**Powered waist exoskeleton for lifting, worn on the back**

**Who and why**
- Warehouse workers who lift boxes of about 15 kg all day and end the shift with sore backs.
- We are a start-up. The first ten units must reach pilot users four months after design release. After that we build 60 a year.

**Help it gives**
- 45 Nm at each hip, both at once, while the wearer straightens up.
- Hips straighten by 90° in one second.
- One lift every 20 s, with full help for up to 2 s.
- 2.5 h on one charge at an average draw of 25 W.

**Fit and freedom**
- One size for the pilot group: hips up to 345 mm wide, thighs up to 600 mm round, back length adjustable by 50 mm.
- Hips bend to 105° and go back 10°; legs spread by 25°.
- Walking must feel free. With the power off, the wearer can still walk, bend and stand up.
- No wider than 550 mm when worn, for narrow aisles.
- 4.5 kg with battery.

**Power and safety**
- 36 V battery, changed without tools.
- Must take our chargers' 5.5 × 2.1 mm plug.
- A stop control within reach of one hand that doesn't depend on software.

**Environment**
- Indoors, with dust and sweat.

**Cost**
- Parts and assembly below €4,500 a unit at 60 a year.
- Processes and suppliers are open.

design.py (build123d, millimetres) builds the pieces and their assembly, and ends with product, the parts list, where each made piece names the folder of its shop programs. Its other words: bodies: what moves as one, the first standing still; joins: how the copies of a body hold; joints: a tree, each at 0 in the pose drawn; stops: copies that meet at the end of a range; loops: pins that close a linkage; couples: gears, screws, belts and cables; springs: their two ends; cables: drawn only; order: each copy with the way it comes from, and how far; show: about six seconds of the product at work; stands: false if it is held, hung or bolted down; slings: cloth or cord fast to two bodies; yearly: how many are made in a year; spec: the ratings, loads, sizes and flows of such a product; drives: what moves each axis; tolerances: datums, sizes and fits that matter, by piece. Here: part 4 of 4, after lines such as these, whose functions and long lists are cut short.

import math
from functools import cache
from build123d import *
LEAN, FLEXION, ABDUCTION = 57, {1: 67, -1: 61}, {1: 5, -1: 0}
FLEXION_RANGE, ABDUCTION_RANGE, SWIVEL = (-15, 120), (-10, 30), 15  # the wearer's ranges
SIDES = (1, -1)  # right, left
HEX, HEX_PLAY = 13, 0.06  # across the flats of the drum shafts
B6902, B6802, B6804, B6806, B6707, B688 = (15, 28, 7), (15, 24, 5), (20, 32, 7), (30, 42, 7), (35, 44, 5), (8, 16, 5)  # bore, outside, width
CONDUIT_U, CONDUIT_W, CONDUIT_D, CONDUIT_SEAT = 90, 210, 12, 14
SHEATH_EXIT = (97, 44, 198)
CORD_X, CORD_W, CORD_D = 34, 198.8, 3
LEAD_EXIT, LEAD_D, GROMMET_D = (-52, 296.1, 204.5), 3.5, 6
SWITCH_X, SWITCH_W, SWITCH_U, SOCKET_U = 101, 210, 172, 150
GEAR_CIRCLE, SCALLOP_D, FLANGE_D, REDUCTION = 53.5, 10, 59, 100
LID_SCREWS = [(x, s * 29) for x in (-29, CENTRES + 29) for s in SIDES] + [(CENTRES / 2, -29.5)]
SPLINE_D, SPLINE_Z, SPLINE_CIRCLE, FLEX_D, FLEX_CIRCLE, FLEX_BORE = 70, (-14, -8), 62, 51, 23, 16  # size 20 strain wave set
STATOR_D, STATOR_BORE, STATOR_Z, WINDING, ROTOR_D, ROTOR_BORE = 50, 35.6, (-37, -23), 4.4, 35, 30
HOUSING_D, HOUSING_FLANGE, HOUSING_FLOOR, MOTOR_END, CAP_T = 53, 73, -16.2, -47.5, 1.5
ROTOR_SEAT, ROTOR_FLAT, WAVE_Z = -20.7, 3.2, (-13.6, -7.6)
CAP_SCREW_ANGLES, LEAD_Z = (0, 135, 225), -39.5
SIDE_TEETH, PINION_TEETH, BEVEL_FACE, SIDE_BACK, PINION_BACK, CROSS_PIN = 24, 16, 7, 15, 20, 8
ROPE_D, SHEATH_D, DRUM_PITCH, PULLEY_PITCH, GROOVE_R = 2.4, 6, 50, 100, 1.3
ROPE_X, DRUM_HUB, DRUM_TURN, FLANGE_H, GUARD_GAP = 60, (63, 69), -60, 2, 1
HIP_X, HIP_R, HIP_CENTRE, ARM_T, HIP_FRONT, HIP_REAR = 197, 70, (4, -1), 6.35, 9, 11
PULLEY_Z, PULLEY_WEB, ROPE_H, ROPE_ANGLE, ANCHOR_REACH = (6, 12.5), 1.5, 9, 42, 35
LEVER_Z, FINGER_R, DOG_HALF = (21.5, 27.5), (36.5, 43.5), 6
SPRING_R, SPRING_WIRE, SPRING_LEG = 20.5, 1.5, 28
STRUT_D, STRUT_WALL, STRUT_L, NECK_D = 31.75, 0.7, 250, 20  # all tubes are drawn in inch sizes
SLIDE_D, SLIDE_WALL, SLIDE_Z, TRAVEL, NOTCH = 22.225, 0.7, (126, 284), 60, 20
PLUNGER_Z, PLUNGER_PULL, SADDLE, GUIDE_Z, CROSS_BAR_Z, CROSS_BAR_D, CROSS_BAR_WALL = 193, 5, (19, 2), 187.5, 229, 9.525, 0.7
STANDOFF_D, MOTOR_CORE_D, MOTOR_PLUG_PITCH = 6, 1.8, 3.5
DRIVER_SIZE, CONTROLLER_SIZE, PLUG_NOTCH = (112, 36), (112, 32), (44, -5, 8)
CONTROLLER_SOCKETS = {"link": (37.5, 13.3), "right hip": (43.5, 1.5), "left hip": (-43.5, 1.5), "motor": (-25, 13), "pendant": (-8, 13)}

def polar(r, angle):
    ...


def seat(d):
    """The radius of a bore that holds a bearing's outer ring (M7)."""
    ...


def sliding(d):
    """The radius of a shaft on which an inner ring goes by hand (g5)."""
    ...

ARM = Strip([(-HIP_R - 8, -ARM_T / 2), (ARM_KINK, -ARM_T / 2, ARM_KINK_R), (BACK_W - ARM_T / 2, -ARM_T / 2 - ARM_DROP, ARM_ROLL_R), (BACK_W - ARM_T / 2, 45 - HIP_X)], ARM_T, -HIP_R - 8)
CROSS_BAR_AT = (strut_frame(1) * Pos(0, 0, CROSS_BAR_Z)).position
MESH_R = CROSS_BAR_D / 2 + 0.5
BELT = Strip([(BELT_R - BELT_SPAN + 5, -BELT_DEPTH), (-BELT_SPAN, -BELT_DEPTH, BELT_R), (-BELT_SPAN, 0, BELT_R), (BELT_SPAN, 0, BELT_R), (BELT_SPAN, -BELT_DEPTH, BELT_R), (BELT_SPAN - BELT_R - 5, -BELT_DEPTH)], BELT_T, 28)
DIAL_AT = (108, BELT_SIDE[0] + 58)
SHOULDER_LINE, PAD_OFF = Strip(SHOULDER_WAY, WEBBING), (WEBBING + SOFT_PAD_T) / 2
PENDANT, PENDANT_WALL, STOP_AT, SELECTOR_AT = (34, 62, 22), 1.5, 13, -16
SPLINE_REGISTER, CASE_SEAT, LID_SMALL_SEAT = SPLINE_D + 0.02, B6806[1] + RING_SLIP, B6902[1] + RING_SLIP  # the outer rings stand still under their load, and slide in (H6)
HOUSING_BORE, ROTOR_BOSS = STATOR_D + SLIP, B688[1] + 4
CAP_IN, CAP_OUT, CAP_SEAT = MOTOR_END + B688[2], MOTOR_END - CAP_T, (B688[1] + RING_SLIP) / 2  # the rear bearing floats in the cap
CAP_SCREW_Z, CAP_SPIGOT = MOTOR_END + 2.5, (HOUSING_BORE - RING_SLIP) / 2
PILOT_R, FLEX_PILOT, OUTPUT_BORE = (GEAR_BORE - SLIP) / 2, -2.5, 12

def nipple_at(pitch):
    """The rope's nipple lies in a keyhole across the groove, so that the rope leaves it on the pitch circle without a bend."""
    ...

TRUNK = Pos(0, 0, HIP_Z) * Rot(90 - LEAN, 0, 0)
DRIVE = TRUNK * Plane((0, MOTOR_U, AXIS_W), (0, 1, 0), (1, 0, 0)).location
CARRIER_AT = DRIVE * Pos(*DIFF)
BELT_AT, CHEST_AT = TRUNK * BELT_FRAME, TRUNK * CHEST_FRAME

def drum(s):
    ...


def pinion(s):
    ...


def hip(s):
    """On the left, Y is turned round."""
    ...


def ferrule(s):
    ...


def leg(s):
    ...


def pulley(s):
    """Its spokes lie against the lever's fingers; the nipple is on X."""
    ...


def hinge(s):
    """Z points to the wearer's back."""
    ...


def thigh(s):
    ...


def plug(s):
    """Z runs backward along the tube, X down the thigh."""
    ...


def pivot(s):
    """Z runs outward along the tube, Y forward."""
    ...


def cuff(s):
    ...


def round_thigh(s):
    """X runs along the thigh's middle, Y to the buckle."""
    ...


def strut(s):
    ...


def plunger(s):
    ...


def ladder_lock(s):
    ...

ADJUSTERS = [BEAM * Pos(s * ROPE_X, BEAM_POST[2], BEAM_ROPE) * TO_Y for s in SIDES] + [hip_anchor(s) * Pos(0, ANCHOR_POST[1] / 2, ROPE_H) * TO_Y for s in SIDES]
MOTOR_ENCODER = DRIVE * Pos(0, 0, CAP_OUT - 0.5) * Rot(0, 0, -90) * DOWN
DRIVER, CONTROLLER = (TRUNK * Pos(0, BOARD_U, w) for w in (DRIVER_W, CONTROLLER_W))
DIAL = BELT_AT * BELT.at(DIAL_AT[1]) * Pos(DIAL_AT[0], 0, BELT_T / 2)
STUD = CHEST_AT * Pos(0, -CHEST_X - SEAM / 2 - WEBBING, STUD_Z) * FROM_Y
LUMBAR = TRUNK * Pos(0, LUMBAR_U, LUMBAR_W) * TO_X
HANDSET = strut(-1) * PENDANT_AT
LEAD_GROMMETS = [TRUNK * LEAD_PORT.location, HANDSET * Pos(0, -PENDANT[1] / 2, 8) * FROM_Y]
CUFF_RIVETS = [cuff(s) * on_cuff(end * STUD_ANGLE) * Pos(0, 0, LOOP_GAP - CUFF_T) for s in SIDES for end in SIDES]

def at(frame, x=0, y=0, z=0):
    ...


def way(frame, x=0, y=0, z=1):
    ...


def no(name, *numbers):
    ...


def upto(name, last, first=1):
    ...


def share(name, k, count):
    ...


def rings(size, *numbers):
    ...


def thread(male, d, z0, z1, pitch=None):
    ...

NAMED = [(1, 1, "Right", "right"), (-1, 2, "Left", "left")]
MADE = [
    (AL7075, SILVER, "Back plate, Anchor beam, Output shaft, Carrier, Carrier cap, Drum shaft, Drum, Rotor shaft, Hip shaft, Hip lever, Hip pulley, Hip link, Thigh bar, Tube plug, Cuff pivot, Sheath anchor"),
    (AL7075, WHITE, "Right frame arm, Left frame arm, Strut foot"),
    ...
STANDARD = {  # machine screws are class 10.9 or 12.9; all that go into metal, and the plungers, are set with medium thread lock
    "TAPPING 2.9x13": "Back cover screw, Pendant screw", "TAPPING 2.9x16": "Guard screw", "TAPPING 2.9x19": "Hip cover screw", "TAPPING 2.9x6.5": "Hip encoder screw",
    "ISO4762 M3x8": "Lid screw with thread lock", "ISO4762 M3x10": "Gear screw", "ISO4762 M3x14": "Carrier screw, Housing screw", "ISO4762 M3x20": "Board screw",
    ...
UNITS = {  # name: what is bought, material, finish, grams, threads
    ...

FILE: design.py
    "Stop button": ("emergency stop button 16 mm, latching, one break contact", "PA6", "red plastic", 12, thread(True, 16, 0, -9, 1)),
    "Stop button nut": ("panel nut M16 x 1", "PA6", "black plastic", 0.4, thread(False, 16, 0, 2.5, 1)),
    "Assist selector": ("push button M12, assistance level", "PA6", "#8e8e90 plastic", 3, thread(True, 12, 0, -9, 0.75)),
    "Thermal pad": ("self-adhesive thermal gap pad 32 x 22 x 1", "silicone", "#9aa4b0 rubber", 2), "Board spacer": ("nylon spacer 6 x 13 for M3", "PA6", "white plastic", 0.3),
    "Battery": ("lithium-ion battery pack 36 V 2 Ah, 72 Wh, with protection board, fuse and thermistor, contact pads on top", "ABS", "#2a2f3a plastic", 455),
    "Battery contacts": ("battery connector, three sprung pins, 48 V 15 A", "PA6", "black plastic", 2),
    "Door thumb screw": ("knurled thumb screw M3 x 12", "stainless steel", "stainless steel", 3.2, thread(True, 3, 0, -12)),
}
pieces = {name: {"folder": name.lower().replace(" ", "_"), "material": material, "finish": finish} for material, finish, names in MADE for name in names.split(", ")}
pieces |= {name: {"bought": size} for size, names in STANDARD.items() for name in names.split(", ")}
for size, (bore, outside, width), grams in ((6902, B6902, (6, 10)), (6802, B6802, (2.8, 4.6)), (6804, B6804, (7, 11)), (688, B688, (1.3, 2.5))):  # catalogue masses
    for name, g in zip(("inner", "outer"), grams):
        pieces[f"Bearing {size} {name}"] = {"bought": f"sealed ball bearing {size}-2RS, {bore} x {outside} x {width}", "material": "steel", "finish": "steel", "grams": g}
pieces |= {name: dict(zip(("bought", "material", "finish", "grams", "threads"), unit)) for name, unit in UNITS.items()}
for name in ("Ratchet strap", "Hub retaining ring"):
    pieces[name]["flexible"] = True

bodies = {
    "frame": ["Back plate-1"],
    "rotor": ["Rotor shaft-1", "Motor rotor-1", "Encoder magnet-1", "Wave spacer-1", "Wave generator-1", "Wave washer-1", "Wave generator screw-1", *no("Bearing 688 inner", 1, 2)],
    "output": ["Output shaft-1", "Flexspline-1", "Spur gear-1", "Bearing 6806 inner-3", "Bearing 6902 inner-1", *upto("Flexspline screw", 9), *upto("Gear screw", 8)],
    "carrier": ["Carrier-1", "Carrier cap-1", "Spur gear-2", "Cross pin-1", "Pinion spacer-1", *upto("Carrier screw", 8),
                *[c for name in ("Bearing 6806 inner", "Bearing 6802 outer", "Drum bush", "Pinion washer", "Thrust washer") for c in upto(name, 2)]],
    "dial": ["Ratchet dial knob-1"],
}
X = [1, 0, 0]

def hinged(name, on, frame, axis, **more):
    return {"name": name, "type": "hinge", "on": on, "moves": name, "at": at(frame), "axis": axis, **more}


joints = [hinged("rotor", "frame", DRIVE, X), hinged("output", "frame", DRIVE, X), hinged("carrier", "frame", CARRIER_AT, X),
          hinged("dial", "frame", DIAL, way(DIAL), holds_by=["Ratchet dial knob-1", "Ratchet dial base-1"])]
couples = [{"follows": "output", "drive": "carrier", "ratio": -1, "between": ["Spur gear-1", "Spur gear-2"]},
           {"follows": "rotor", "drive": "output", "ratio": -REDUCTION, "between": ["Wave generator-1", "Flexspline-1"], "unit": True},
           *[{"follows": f"pinion {k}", "drive": "right side gear", "ratio": -SIDE_TEETH / PINION_TEETH, "between": [f"Bevel pinion-{k}", "Side gear-1"]} for k in (1, 2)],
           {"follows": "left side gear", "drive": "pinion 1", "ratio": PINION_TEETH / SIDE_TEETH, "between": ["Side gear-2", "Bevel pinion-1"]}]
# Each bearing is pressed by the ring that turns against its load, and the other ring slides in by hand.
joins = [["Cross pin-1", "Carrier-1", "press"], ["Motor stator-1", "Motor housing-1", "glue"], ["Motor rotor-1", "Rotor shaft-1", "glue"], ["Encoder magnet-1", "Rotor shaft-1", "glue"],
         *[[c, "Gear case-1", "press"] for c in upto("Lid dowel", 2) + upto("Beam dowel", 2)], *[[c, "Back plate-1", "press"] for c in upto("Arm dowel", 4)],
         ["Bearing 688 outer-1", "Motor housing-1", "press"], ["Bearing 688 inner-2", "Rotor shaft-1", "press"],
         ["Bearing 6806 inner-1", "Carrier cap-1", "press"], ["Bearing 6806 inner-2", "Carrier-1", "press"], ["Bearing 6806 inner-3", "Output shaft-1", "press"], ["Bearing 6902 inner-1", "Output shaft-1", "press"],
         ["Mesh panel-1", "Cross bar-1", "glue"], ["Ratchet dial base-1", "Waist belt-1", "glue"], ["Belly pad-1", "Waist belt-1", "glue"], ["Ratchet strap-1", "Waist belt-1", "sew"],
         ["Back elastic-1", "Side strap-1", "sew"], ["Back elastic-1", "Chest strap-1", "sew"],
         ["Side strap-1", "Strap keeper-1", "sew"], ["Chest strap-1", "Strap keeper-2", "sew"], ["Side strap-1", "Buckle-1", "sew"], ["Chest strap-1", "Buckle-1", "sew"],
         ["Pendant lid-1", "Shoulder strap-2", "sew"],  # threaded through its bridges, and tacked there
         ["Battery pad-1", "Battery door-1", "glue"], ["Battery contacts-1", "Battery cradle-1", "glue"], ["Thermal pad-1", "Back plate-1", "glue"],
         ["Lead grommet-1", "Back cover-1", "snap"], ["Lead grommet-2", "Pendant-1", "snap"]]
# 45 N m a hip asks 2 x 45 / (2 x 0.83 in the sheath) = 54 N m of the reducer, under its repeated peak of 57; lasting, it gives 23 N m a hip.
# The driver limits the motor to 0.79 N m, x 100 x 0.7 = 55, and lowers that limit while the wearer drives it back.
drives = [{"joint": "carrier", "by": ["Motor stator-1", "Motor rotor-1"], "rated": 28, "peak": 55, "speed": 229, "brake": False}]
stops, loops, springs, slings = [], [], [], []
for s, k, Side, side in NAMED:
    ones = lambda *names: [f"{name}-{k}" for name in names]
    bodies |= {
        f"pinion {k}": ones("Bevel pinion"),
        f"{side} side gear": ones("Side gear"),
        f"{side} drum": ones("Drum shaft", "Drum", "Shaft washer", "Shaft screw with thread lock", "Rope nipple", "Bearing 6802 inner"),
        f"{side} hip": [*ones("Hip shaft", "Hip lever", "Hip link", "Hip spacer", "Hip shim", "Lever washer", "Magnet screw", "Hinge pin", "Hinge circlip"), *share("Bearing 6804 inner", k, 2), f"{Side} return spring-1"],
        f"{side} pulley": [*ones("Hip pulley", "Bearing 6707 outer"), f"Rope nipple-{k + 2}"],
        f"{side} thigh": [*ones("Thigh bar", "Tube plug", "Plug screw", "Thigh tube", "Cuff pivot"), *share("Tube screw", k, 2), *share("Hinge bush", k, 2)],
        f"{side} cuff": [*ones("Cuff swivel", "Swivel pin", "Cuff", "Thigh strap", "Buckle strap", "Thigh buckle"), *share("Cuff pad", k, 2), *share("Cuff screw", k, 2), *share("Strap rivet", k, 2)],
        f"{side} slide": ones("Slide tube", "Strap head", "Star knob", "Knob nut", "Shoulder strap", "Shoulder pad", "Lifter strap", "Ladder lock"),
        f"{side} plunger": ones("Index plunger pin"),
    }
    hip_range, thigh_range, take_up = [a - FLEXION[s] for a in FLEXION_RANGE], [a - ABDUCTION[s] for a in ABDUCTION_RANGE], [0, 180 - 4 * DOG_HALF]
    joints += [
        hinged(f"{side} hip", "frame", hip(s), X, range=hip_range, holds_by="load"),
        hinged(f"{side} pulley", f"{side} hip", hip(s), X, range=take_up, holds_by="load"),  # the rope holds it at 0; its spring takes up 136 mm, more than the hip's whole range sheds
        hinged(f"{side} thigh", f"{side} hip", hinge(s), way(leg(s), 0, -1, 0), range=thigh_range, holds_by="load"),
        hinged(f"{side} cuff", f"{side} thigh", cuff(s), way(cuff(s), 1, 0, 0), range=[-SWIVEL, SWIVEL], holds_by="load"),
        hinged(f"{side} drum", "frame", CARRIER_AT, X),
        hinged(f"{side} side gear", "carrier", CARRIER_AT, X),
        hinged(f"pinion {k}", "carrier", CARRIER_AT, way(pinion(s))),
        {"name": f"{side} plunger", "type": "slide", "on": "frame", "moves": f"{side} plunger", "at": at(plunger(s)), "axis": way(plunger(s)), "range": [0, PLUNGER_PULL], "holds_by": ones("Index plunger pin", "Index plunger body")},
        {"name": f"{side} slide", "type": "slide", "on": "frame", "moves": f"{side} slide", "at": at(strut(s), z=STRUT_L), "axis": way(strut(s)), "range": [0, TRAVEL],
         "after": {f"{side} plunger": PLUNGER_PULL}, "holds_by": ones("Index plunger pin", "Slide tube")},
    ]
    stops += [*[{"joint": f"{side} hip", "at": a, "between": [f"Hip link-{k}", c]} for a, c in zip(hip_range, share("Stop buffer", k, 2))],
              *[{"joint": f"{side} pulley", "at": a, "between": ones("Hip pulley", "Hip lever")} for a in take_up],
              *[{"joint": f"{side} thigh", "at": a, "between": ones("Thigh bar", "Hip link")} for a in thigh_range],
              *[{"joint": f"{side} cuff", "at": a, "between": ones("Swivel pin", "Cuff pivot")} for a in (-SWIVEL, SWIVEL)],
              {"joint": f"{side} slide", "at": 0, "between": ones("Strap head", "Slide guide")}, {"joint": f"{side} slide", "at": TRAVEL, "between": ones("Slide tube", "Slide stop screw")}]
    loops.append({"between": [f"{side} side gear", f"{side} drum"], "at": at(drum(s), 0, HEX / 2, 12), "axis": X})
    couples.append({"follows": f"{side} drum", "drive": f"{side} hip", "ratio": PULLEY_PITCH / DRUM_PITCH, "cable": True})  # the drum pulls the hip through the pulley, and only toward extension
    springs.append({"copy": f"{Side} return spring-1", "from": [f"{side} hip", at(leg(s), SPRING_R, 0, LEVER_Z[1] - 1)], "to": [f"{side} pulley", at(pulley(s), -SPRING_LEG, 0, PULLEY_Z[0] + 1)]})
    slings.append([f"Riser strap-{k}", "frame", f"{side} slide"])
    joins += [*[[c, "Carrier cap-1" if s > 0 else "Carrier-1", "press"] for c in ones("Bearing 6802 outer", "Drum bush")], [*ones("Bearing 6707 outer", "Hip pulley"), "press"],
              *[[c, f"Hip hub-{k}", "press"] for c in share("Bearing 6804 outer", k, 2)], *[[c, f"Thigh bar-{k}", "press"] for c in share("Hinge bush", k, 2)],
              *[[c, f"{Side} frame arm-1", "glue"] for c in share("Stop buffer", k, 2)], [*ones("Swivel pin", "Cuff swivel"), "press"],
              [f"Sheath grommet-{k}", f"{Side} hip cover-1", "snap"], [f"Conduit grommet-{k}", "Back tray-1", "glue"], [f"Sheath sleeve-{k}", "Back tray-1", "glue"],
              ["Lumbar bar-1", f"Lumbar bracket-{k}", "glue"], [f"Lumbar roll-{k}", "Lumbar bar-1", "press"], [f"Bar cap-{k}", "Lumbar bar-1", "press"], [f"{Side} strut-1", f"Strut foot-{k}", "glue"], ["Cross bar-1", f"{Side} strut-1", "glue"],
              [f"Hip pad-{k}", f"{Side} hip liner-1", "glue"], [f"{Side} arm pad-1", f"{Side} frame arm-1", "glue"], [f"Cuff pad-{2 * k - 1}", f"Cuff-{k}", "glue"], [f"Cuff pad-{2 * k}", f"Thigh strap-{k}", "sew"],
              [f"Belt strap-{k}", "Waist belt-1", "sew"], [f"Riser strap-{k}", "Chest strap-1", "sew"], *[[c, f"Shoulder strap-{k}", "sew"] for c in ones("Lifter strap", "Shoulder pad")],
              [f"Belt strap-{k}", "Belt buckle-1", "sew"], *[[c, f"Thigh buckle-{k}", "sew"] for c in ones("Thigh strap", "Buckle strap")],
              *[[c, f"Strap head-{k}", "linked"] for c in ones("Shoulder strap", "Lifter strap")], [*ones("Shoulder strap", "Ladder lock"), "sew"]]
bodies["left slide"] += ["Pendant-1", "Pendant lid-1", *upto("Pendant screw", 2), "Stop button-1", "Stop button nut-1", "Assist selector-1", "Switch nut-2", "Lead grommet-2"]


# ---- Order of assembly

def put(copies, frame=None, x=0, y=0, z=1, travel=60, **more):
    copies = [copies] if isinstance(copies, str) else copies
    return {"put": copies, **({"from": way(frame, x, y, z), "travel": travel} if frame else {}), **more}


def group(name, *steps):
    return {"group": name, "steps": list(steps)}


def tied(copy):
    return put(copy, in_place="tied")  # soft pieces are laid round their place, and sewn, bonded or buckled there


UP, UNDER, RIGHT, LEFT = (TRUNK,), (TRUNK, 0, 0, -1), (DRIVE,), (DRIVE, 0, 0, -1)


def trunnion(s, k, body):
    return [put(body), put(rings(6806, k), drum(s)), put(rings(6802, k), drum(s), z=-1), put(f"Drum bush-{k}", drum(s)), put(f"Drum shaft-{k}", drum(s), z=-1, travel=110),
            put(f"Thrust washer-{k}", drum(s), z=-1), put(f"Side gear-{k}", drum(s), z=-1)]


order = [
    group("carrier cap", *trunnion(1, 1, "Carrier cap-1"), put("Spur gear-2", *LEFT)),
    group("pinions", put("Pinion spacer-1"), *[put(f"{n}-{k}", pinion(s), travel=20) for s, k, *_ in NAMED for n in ("Bevel pinion", "Pinion washer")]),  # on a short dummy pin, which the cross pin pushes out
    group("differential", *trunnion(-1, 2, "Carrier-1"), put("@pinions", *RIGHT), put("Cross pin-1", CARRIER_AT, 1, 0, 0), put("@carrier cap", *RIGHT), put(upto("Carrier screw", 8), *RIGHT)),
    group("output", put("Output shaft-1"), put(rings(6806, 3), *LEFT), put(rings(6902, 1), *RIGHT), put("Spur gear-1", *RIGHT), put(upto("Gear screw", 8), *RIGHT)),
    group("rotor", put("Rotor shaft-1"), put("Motor rotor-1", *LEFT), put(rings(688, 2), *LEFT), put("Encoder magnet-1", *LEFT)),
    group("motor", put("Motor housing-1"), put(rings(688, 1), *LEFT), put("Motor stator-1", *LEFT), put("@rotor", *LEFT), put("Motor cap-1", *LEFT),  # the rotor goes in on a guide mandrel
          *[put(f"Motor cap screw-{k}", DRIVE, *polar(1, a), 0, 15) for k, a in enumerate(CAP_SCREW_ANGLES, 1)], *[put(f"Wave {n}-1", *RIGHT) for n in ("spacer", "generator", "washer", "generator screw")]),
    group("drive", put("Gear case-1"), put(upto("Lid dowel", 2), *RIGHT), put(upto("Beam dowel", 2), *UP), put("@differential", *RIGHT, travel=110), put("@output", *RIGHT),
          put("Case lid-1", *RIGHT), put(upto("Lid screw with thread lock", len(LID_SCREWS)), *RIGHT), put("Flexspline-1", *LEFT), put(upto("Flexspline screw", 9), *LEFT), put("Circular spline-1", *LEFT),
          put("@motor", *LEFT), put(upto("Housing screw", 8), *LEFT), put(upto("Encoder washer", 2), *LEFT), put("Encoder board-3", *LEFT), put(upto("Motor encoder screw", 2), *LEFT),
          *[put(f"{n}-{k}", drum(s)) for s, k, *_ in NAMED for n in ("Drum", "Rope nipple", "Shaft washer", "Shaft screw with thread lock")],
          put("Anchor beam-1", *UP), put(upto("Beam screw", 2), *UP), put(upto("Barrel adjuster", 2), ADJUSTERS[0], travel=20)),
]
for s, k, Side, side in NAMED:
    out, inward, up, behind, before = (hip(s),), (hip(s), 0, 0, -1), (strut(s),), (strut(s), 0, 1, 0), (strut(s), 0, -1, 0)
    order += [
        group(f"{side} link", put(f"Hip shaft-{k}"), put(f"Hip link-{k}", *out), put(f"Hip shim-{k}", *out)),
        group(f"{side} hub", put(f"Hip hub-{k}"), put(rings(6804, 2 * k - 1), *inward), put(f"Hip spacer-{k}", *out), put(rings(6804, 2 * k), *out)),
        group(f"{side} pulley", put(f"Hip pulley-{k}"), put(rings(6707, k), *inward), put(f"Rope nipple-{k + 2}", *out)),
        group(f"{side} arm", put(f"{Side} frame arm-1"), put(share("Stop buffer", k, 2), *out), put(f"@{side} hub", *out), put(share("Hub screw with thread lock", k, 6), *out),
              put(f"Sheath anchor-{k}", *out), put(share("Anchor washer", k, 2), *inward), put(share("Hip anchor screw with thread lock", k, 2), *inward), put(f"Barrel adjuster-{k + 2}", ADJUSTERS[k + 1], travel=20),
              put(f"@{side} pulley", *out), put(f"Hub retaining ring-{k}", in_place="wound"), put(f"@{side} link", *inward), put(f"{Side} return spring-1", *out),
              *[put(f"{n}-{k}", *out) for n in ("Hip lever", "Lever washer", "Magnet screw")],
              put(f"{Side} rope guard-1", *out), put(share("Guard screw", k, 3), *inward), put(f"Encoder board-{k}", *out), put(share("Hip encoder screw", k, 2), *out)),
        group(f"{side} cuff", put(f"Cuff swivel-{k}"), put(f"Cuff-{k}", cuff(s)), put(share("Cuff screw", k, 2), cuff(s)), put(f"Cuff pad-{2 * k - 1}", cuff(s)), put(f"Thigh buckle-{k}", round_thigh(s), 0, 1, 0),
              tied(f"Thigh strap-{k}"), tied(f"Buckle strap-{k}"), *[put(f"Strap rivet-{n}", CUFF_RIVETS[n - 1], travel=15) for n in (2 * k - 1, 2 * k)], put(f"Cuff pad-{2 * k}", cuff(s), z=-1, travel=30)),
        group(f"{side} thigh", put(f"Thigh bar-{k}"), *[put(c, hinge(s), z=end) for c, end in zip(share("Hinge bush", k, 2), SIDES)], put(f"Tube plug-{k}", thigh(s), 1, 0, 0), put(f"Plug screw-{k}", plug(s), z=-1),
              put(f"Thigh tube-{k}", plug(s)), put(f"Cuff pivot-{k}", pivot(s), z=-1), put(share("Tube screw", k, 2), thigh(s), -1, 0, 0, 25), put(f"@{side} cuff", pivot(s), z=-1, travel=25), put(f"Swivel pin-{k}", cuff(s), z=-1)),
        group(f"{side} slide", put(f"Slide tube-{k}"), put(f"Strap head-{k}", *up), put(f"Knob nut-{k}", *before), put(f"Star knob-{k}", *behind)),
        group(f"{side} strut", put(f"Strut foot-{k}"), put(f"{Side} strut-1", *up), put(f"Strap keeper-{k}", *before), put(share("Keeper screw", k, 2), *before), put(f"Plunger sleeve-{k}", *up, travel=80),
              put(f"Slide guide-{k}", *up), put(f"@{side} slide", *up, travel=150), put(f"Slide stop screw-{k}", *before), put(f"Plunger saddle-{k}", *behind), put([f"Index plunger body-{k}", f"Index plunger pin-{k}"], *behind)),
        group(f"{side} hip cover", put(f"{Side} hip cover-1"), put(f"Sheath grommet-{k}", ferrule(s), travel=15)),
    ]
order += [
    group("struts", put("@right strut"), put("Cross bar-1", *LEFT), put("@left strut", *LEFT)),
    group("lumbar bar", put("Lumbar bar-1"), *[put(f"{n}-{k}", LUMBAR, z=s) for s, k, *_ in NAMED for n in ("Lumbar roll", "Lumbar bracket", "Bar cap")]),
    group("back cover", put("Back cover-1"), put("Switch plate-1", *RIGHT), put(["Main switch-1", "Charging socket-1"], *RIGHT), put(["Switch nut-1", "Socket nut-1"], *LEFT, travel=25), put("Lead grommet-1", LEAD_GROMMETS[0], travel=10)),
    group("pendant", put("Pendant-1"), put(["Stop button-1", "Assist selector-1"], HANDSET), put(["Stop button nut-1", "Switch nut-2"], HANDSET, z=-1), put("Lead grommet-2", LEAD_GROMMETS[1], travel=10),
          put("Pendant lid-1", HANDSET, z=-1), put(upto("Pendant screw", 2), HANDSET)),
    group("cradle", put("Battery cradle-1"), put("Battery contacts-1", *UNDER)),
    group("door", put("Battery door-1"), put("Battery pad-1", *UP)),
    group("dial", put(["Ratchet dial base-1", "Ratchet dial knob-1"])),
    put("Back plate-1"), put(upto("Arm dowel", 4), *UNDER), put("@drive", *UP), put(upto("Drive screw", 4), *UP),
    put("Thermal pad-1", *UP), put("Driver board-1", *UP), put(upto("Board spacer", 4), *UP), put("Controller board-1", *UP), put(upto("Board screw", 4), *UP),
    put("Back tray-1", *UNDER), put("@right arm", *UNDER), put("@left arm", *UNDER), put(upto("Arm screw with thread lock", 8), *UNDER), put("@lumbar bar", *UNDER), put(upto("Bracket screw", 4), *UP),
    put("@struts", *UNDER), put(upto("Foot screw", 4), *UP), put("@cradle", *UP), put(upto("Cradle screw", 2), *UP), put(upto("Conduit grommet", 2), *UP), put(upto("Sheath sleeve", 2), *UP),
    put("@back cover", *UP, travel=70), put(upto("Back cover screw", 4), *UNDER, travel=20),
]
for s, k, Side, side in NAMED:
    inward = (hip(s), 0, 0, -1, 30)
    order += [put(f"@{side} hip cover", hip(s)), put(f"{Side} hip liner-1", *inward), put(share("Hip cover screw", k, 3), path=[[-s * 45, 0, 0], [0, 0, -200]]), put(f"{Side} arm pad-1", hip(s), 0, -s, -1, 12)]
order += [tied("Mesh panel-1"), tied("Waist belt-1")]
for s, k, Side, side in NAMED:
    inward = (hip(s), 0, 0, -1, 30)
    order += [put(f"Belt clamp-{k}", *inward), put(share("Belt screw", k, 2), *inward), put(f"Hip pad-{k}", *inward),
              put(f"@{side} thigh", leg(s), 1, 0, 0, 30), put(f"Hinge pin-{k}", hinge(s), travel=45), put(f"Hinge circlip-{k}", hinge(s), -1, 0, 0, 15)]
order += [
    tied("Belly pad-1"), put("Belt buckle-1", BELT_AT, z=-1, travel=25), tied("Belt strap-1"), tied("Belt strap-2"), put("Ratchet strap-1", in_place="threaded"), put("@dial", *RIGHT, travel=25),
    put("Buckle-1", *RIGHT), tied("Side strap-1"), put("Strap stud-1", STUD, travel=15), tied("Chest strap-1"), tied("Back elastic-1"), put("@pendant", HANDSET),
    *[step for s, k, *_ in NAMED for step in (put(f"Ladder lock-{k}", ladder_lock(s)), *[tied(f"{n}-{k}") for n in ("Shoulder strap", "Shoulder pad", "Lifter strap", "Riser strap")])],
    # The wearer changes the pack in the same way, without a tool.
    put("Battery-1", *UNDER), put("@door", path=[[4.5 * v for v in way(TRUNK, 0, 1, 0)], [-30 * v for v in way(TRUNK)]]), put("Door thumb screw-1", *UNDER, travel=20),
]


# ---- Ropes and leads

def cable(d, finish, *points):
    """Through points (body, place); each runs toward the next."""
    places = [Vector(p) for _, p in points]
    heading = lambda k: ((places[min(k + 1, len(places) - 1)] - places[k]).normalized() if k < len(places) - 1 else Vector()) + ((places[k] - places[k - 1]).normalized() if k else Vector())
    return {"d": d, "finish": finish, "through": [[body, list(p), [round(v, 4) for v in heading(k).normalized()]] for k, (body, p) in enumerate(points)]}


def fixed(frame, *points):
    return [("frame", at(frame, *p)) for p in points]


def on_slide(frame, *points):
    return [("left slide", at(frame, *p)) for p in points]


def on_trunk(s, *points):
    return fixed(TRUNK, *[(s * x, u, w) for x, u, w in points])


def plugged(board_at, socket):
    """Out of a socket, and up."""
    x, y = CONTROLLER_SOCKETS[socket]
    return fixed(board_at, (x, y, 5.9), (x, y, 8))


def power_plug(s, aside=0):
    """Into the plug in the driver's right or left notch."""
    return fixed(DRIVER, (s * 54, 1.5 + aside, 4.6), (s * PLUG_NOTCH[0], 1.5 + aside, 4.2))


def motor_core(k):
    """The lower (-1), middle (0) or upper (1) of the motor's three flying leads."""
    up = k * MOTOR_CORE_D
    bight = [(x, u, w + up) for x, u, w in ((49, 72, 201), (66, 69, 204), (72, 60, 205), (65, 52, 204.5))]
    return [*fixed(DRIVE, (1 - STATOR_D / 2, up, LEAD_Z), (-HOUSING_D / 2 - 1, up, LEAD_Z)), *on_trunk(-1, *bight), *power_plug(-1, k * MOTOR_PLUG_PITCH)]


cables = []
for s, k, Side, side in NAMED:
    over_arm = [("frame", at(hip(s), p.X, s * p.Y, p.Z)) for p in (ARM.point(u, along, ARM_T / 2 + high) for u, along, high in ((31, 215, 4), (24, 190, 4.5), (17, 164, 7)))]
    sheath = [*fixed(ADJUSTERS[k - 1], (0, 0, 9.5), (0, 0, 22)), *on_trunk(s, (66, 84, 220), (81, 60, 208), SHEATH_EXIT), *over_arm, *fixed(ferrule(s), (0, 0, 17), (0, 0, -3)), *fixed(ADJUSTERS[k + 1], (0, 0, 22), (0, 0, 9.5))]
    lay = lambda pitch, angles, z: [(*polar(pitch / 2 + 0.2, a), z) for a in angles]
    on_drum = [(f"{side} drum", at(drum(s), *p)) for p in ((*nipple_at(DRUM_PITCH), ROPE_X), *lay(DRUM_PITCH, [s * a for a in (15, 35, 55)], ROPE_X))]
    on_drum += fixed(CARRIER_AT, *lay(DRUM_PITCH, (20, 45, 70, 90), s * ROPE_X))
    on_pulley = fixed(hip(s), *lay(PULLEY_PITCH, [s * a for a in range(180 - ROPE_ANGLE, 196, 15)], ROPE_H))
    on_pulley += [(f"{side} hip", at(pulley(s), *p)) for p in lay(PULLEY_PITCH, [s * -54], ROPE_H)]  # under load the pulley turns with the hip
    on_pulley += [(f"{side} pulley", at(pulley(s), *p)) for p in (*lay(PULLEY_PITCH, [s * a for a in (-38, -22, -8)], ROPE_H), (*nipple_at(PULLEY_PITCH), ROPE_H))]
    cables += [
        cable(ROPE_D, "stainless steel", *on_drum, *fixed(ADJUSTERS[k - 1], (0, 0, -12)), *sheath, *fixed(ADJUSTERS[k + 1], (0, 0, -12)), *on_pulley),
        cable(SHEATH_D, "#8a8a8a plastic", *sheath),
        cable(CORD_D, "black rubber", *on_trunk(s, (CORD_X, 291, CORD_W), (CORD_X, 305, CORD_W), (CORD_X, 470, 188), *[(CORD_X, CROSS_BAR_AT.Y + u, CROSS_BAR_AT.Z + w) for u, w in (polar(MESH_R + CORD_D / 2, a) for a in (120, 80, 40, 0))])),  # a conductive rubber cord, knotted behind the cover's wall and not wired
    ]
    conduit = on_trunk(s, (90, CONDUIT_U, CONDUIT_W), (103, CONDUIT_U, CONDUIT_W), (123, 84, 199), (141, 72, 170), (152, 60, 135), (166, 58, 110), (184, 60, 96))
    cables += [cable(CONDUIT_D, "#8f8f8c plastic", *conduit),
               cable(4, "black rubber", *plugged(CONTROLLER, f"{side} hip"), *fixed(CONTROLLER, (s * 56, 3, 11)), *on_trunk(s, (72, 58, 220), (80, 78, 218)), *conduit, *fixed(hip(s), (54, s * 88, 8), (38, s * 74, 24), (16, s * 54, 40), (0, s * 30, 41), (0, s * 19, 39)))]
# 36 V, 10 A peak: pack, sprung contacts in its cradle, main switch, two-core lead and XT30 plug to the driver, with its 10 A fuse and its clamp; the socket charges the pack through its protection board.
# Motor: the driver's three half bridges, through the MR30 plug and three single cores of 0.75 mm2. There is no brake.
# 12 V, 0.6 A: the driver's converter feeds its gate drivers, and the controller through the flat cable, which also carries pulses and measured currents.
# 3.3 V, 0.15 A: the controller's converter feeds its own chips and the three encoder boards, each on a six-core SPI lead.
# Pendant, on a four-core lead: the stop button breaks the gate drivers' enable line and clears a latch, which the controller reads and only a press of the selector sets again.
cables += [
    cable(4.5, "red rubber", *on_trunk(1, (7, 238, 235), (16, 228, 237), (44, 218, 231), (72, 206, 218), (76, 190, 212), (83, SWITCH_U, SWITCH_W))),
    cable(3, "black rubber", *on_trunk(1, (0, 238, 235), (6, 226, 238), (40, 212, 235), (70, 203, 224), (78, 186, 220), (79, 160, 217), (87, SOCKET_U, SWITCH_W))),
    cable(4.5, "red rubber", *on_trunk(1, (83, SWITCH_U, SWITCH_W), (78, 158, 209), (77.5, 125, 208), (77, 98, 206), (73, 68, 205), (65, 54, 204.5)), *power_plug(1)),
    *[cable(MOTOR_CORE_D, "black rubber", *motor_core(k)) for k in (-1, 0, 1)],
    cable(3, "black rubber", *fixed(MOTOR_ENCODER, (0, 19, 4), (0, 24, 8)), *on_trunk(-1, (53, 76, 212), (42, 67, 222), (30, 63, 223)), *plugged(CONTROLLER, "motor")[::-1]),
    cable(LEAD_D, "black rubber", *plugged(CONTROLLER, "pendant"), *on_trunk(-1, (20, 65, 227), (60, 80, 227), (78, 118, 214), (80, 200, 212), (70, 255, 208), (56, 278, 206.5)), *fixed(LEAD_GROMMETS[0], (0, 0, -4), (0, 0, 9)),
          *fixed(strut(-1), (-23, 6, 50), (-22, 0, 100), (-24, -5, 145), (-40, -14, 180), (-24, -45, 215)),  # a loose bight, for the slide's travel
          *on_slide(strut(-1), *[tuple(SHOULDER_LINE.point(-16, along, -4)) for along in range(60, round(SHOULDER_LINE.zones[4][0]) - 20, 45)]), *on_slide(HANDSET, (0, -44, 8), (0, -29, 8), (0, SELECTOR_AT - 4.5, 8))),
    *[cable(1.2, f"{colour} rubber", *on_slide(HANDSET, (0, SELECTOR_AT - 4.5, 8), (s * 7, SELECTOR_AT - 3, 7), (s * 7, -4, 6), (s * 3, STOP_AT - 5.8, 6))) for s, colour in zip(SIDES, ("red", "black"))],  # two cores run on to the stop button
    cable(1, "#8f8f8c plastic", *plugged(DRIVER, "link"), *on_trunk(1, (37.5, 68, 208), (37.5, 71, 214), (37.5, 67, 222)), *plugged(CONTROLLER, "link")[::-1]),  # flat, twelve ways
    *[cable(1.5, "#b0b0b0 plastic", *fixed(BELT_AT * BELT.at(DIAL_AT[1] + along), (DIAL_AT[0] - 28, 0, 4), (52, 4, 8)), *fixed(hip(1), (90, w, -5))) for along, w in ((6, 60), (-12, 38))],
]


def concentric(*seats):
    """Each seat is (radius, z, band); all are cut about the piece's axis."""
    return {"general": "ISO 2768-mK", "features": [{"at": [0, r, z], "size": band, "position": 0.02, "ra": 0.8} for r, z, band in seats]}


# The seats that centre the wave generator and the flexspline in the circular spline
tolerances = {"Motor housing": concentric((SPLINE_REGISTER / 2, SPLINE_Z[0] + 1, "H6"), (seat(16), ROTOR_SEAT + 3, "H6"), (HOUSING_BORE / 2, CAP_SCREW_Z, "H6")),
              "Motor cap": concentric((CAP_SPIGOT, CAP_SCREW_Z, "h6"), (CAP_SEAT, CAP_SCREW_Z, "H6")),
              "Output shaft": concentric((sliding(FLEX_BORE), FLEX_PILOT / 2, "h6"))}


def flexed(right, left):
    return {"right hip": right - FLEXION[1], "left hip": left - FLEXION[-1]}


product = {
    "name": "Powered waist exoskeleton for lifting, worn on the back", "yearly": 60, "stands": False,
    "pieces": pieces, "bodies": bodies, "joins": joins, "joints": joints, "stops": stops, "loops": loops, "couples": couples, "springs": springs, "slings": slings,
    "drives": drives, "cables": cables, "order": order, "tolerances": tolerances,
    "show": [{"move": flexed(0, 0), "seconds": 1.5},
             {"move": flexed(25, -12), "seconds": 0.6},
             {"move": flexed(-12, 25), "seconds": 0.9},
             {"move": flexed(97, 97) | {"right thigh": 15, "left thigh": 15, "right cuff": 10, "left cuff": 10}, "seconds": 1.8},
             {"move": {f"{side} {joint}": 0 for side in ("right", "left") for joint in ("hip", "thigh", "cuff")}, "seconds": 1.2}],
    "spec": {"grams": 4500, "volts": 36, "watts": 25, "run_hours": 2.5, "loads": [{"joint": f"{side} hip", "newton_metres": 45} for side in ("right", "left")]},
}
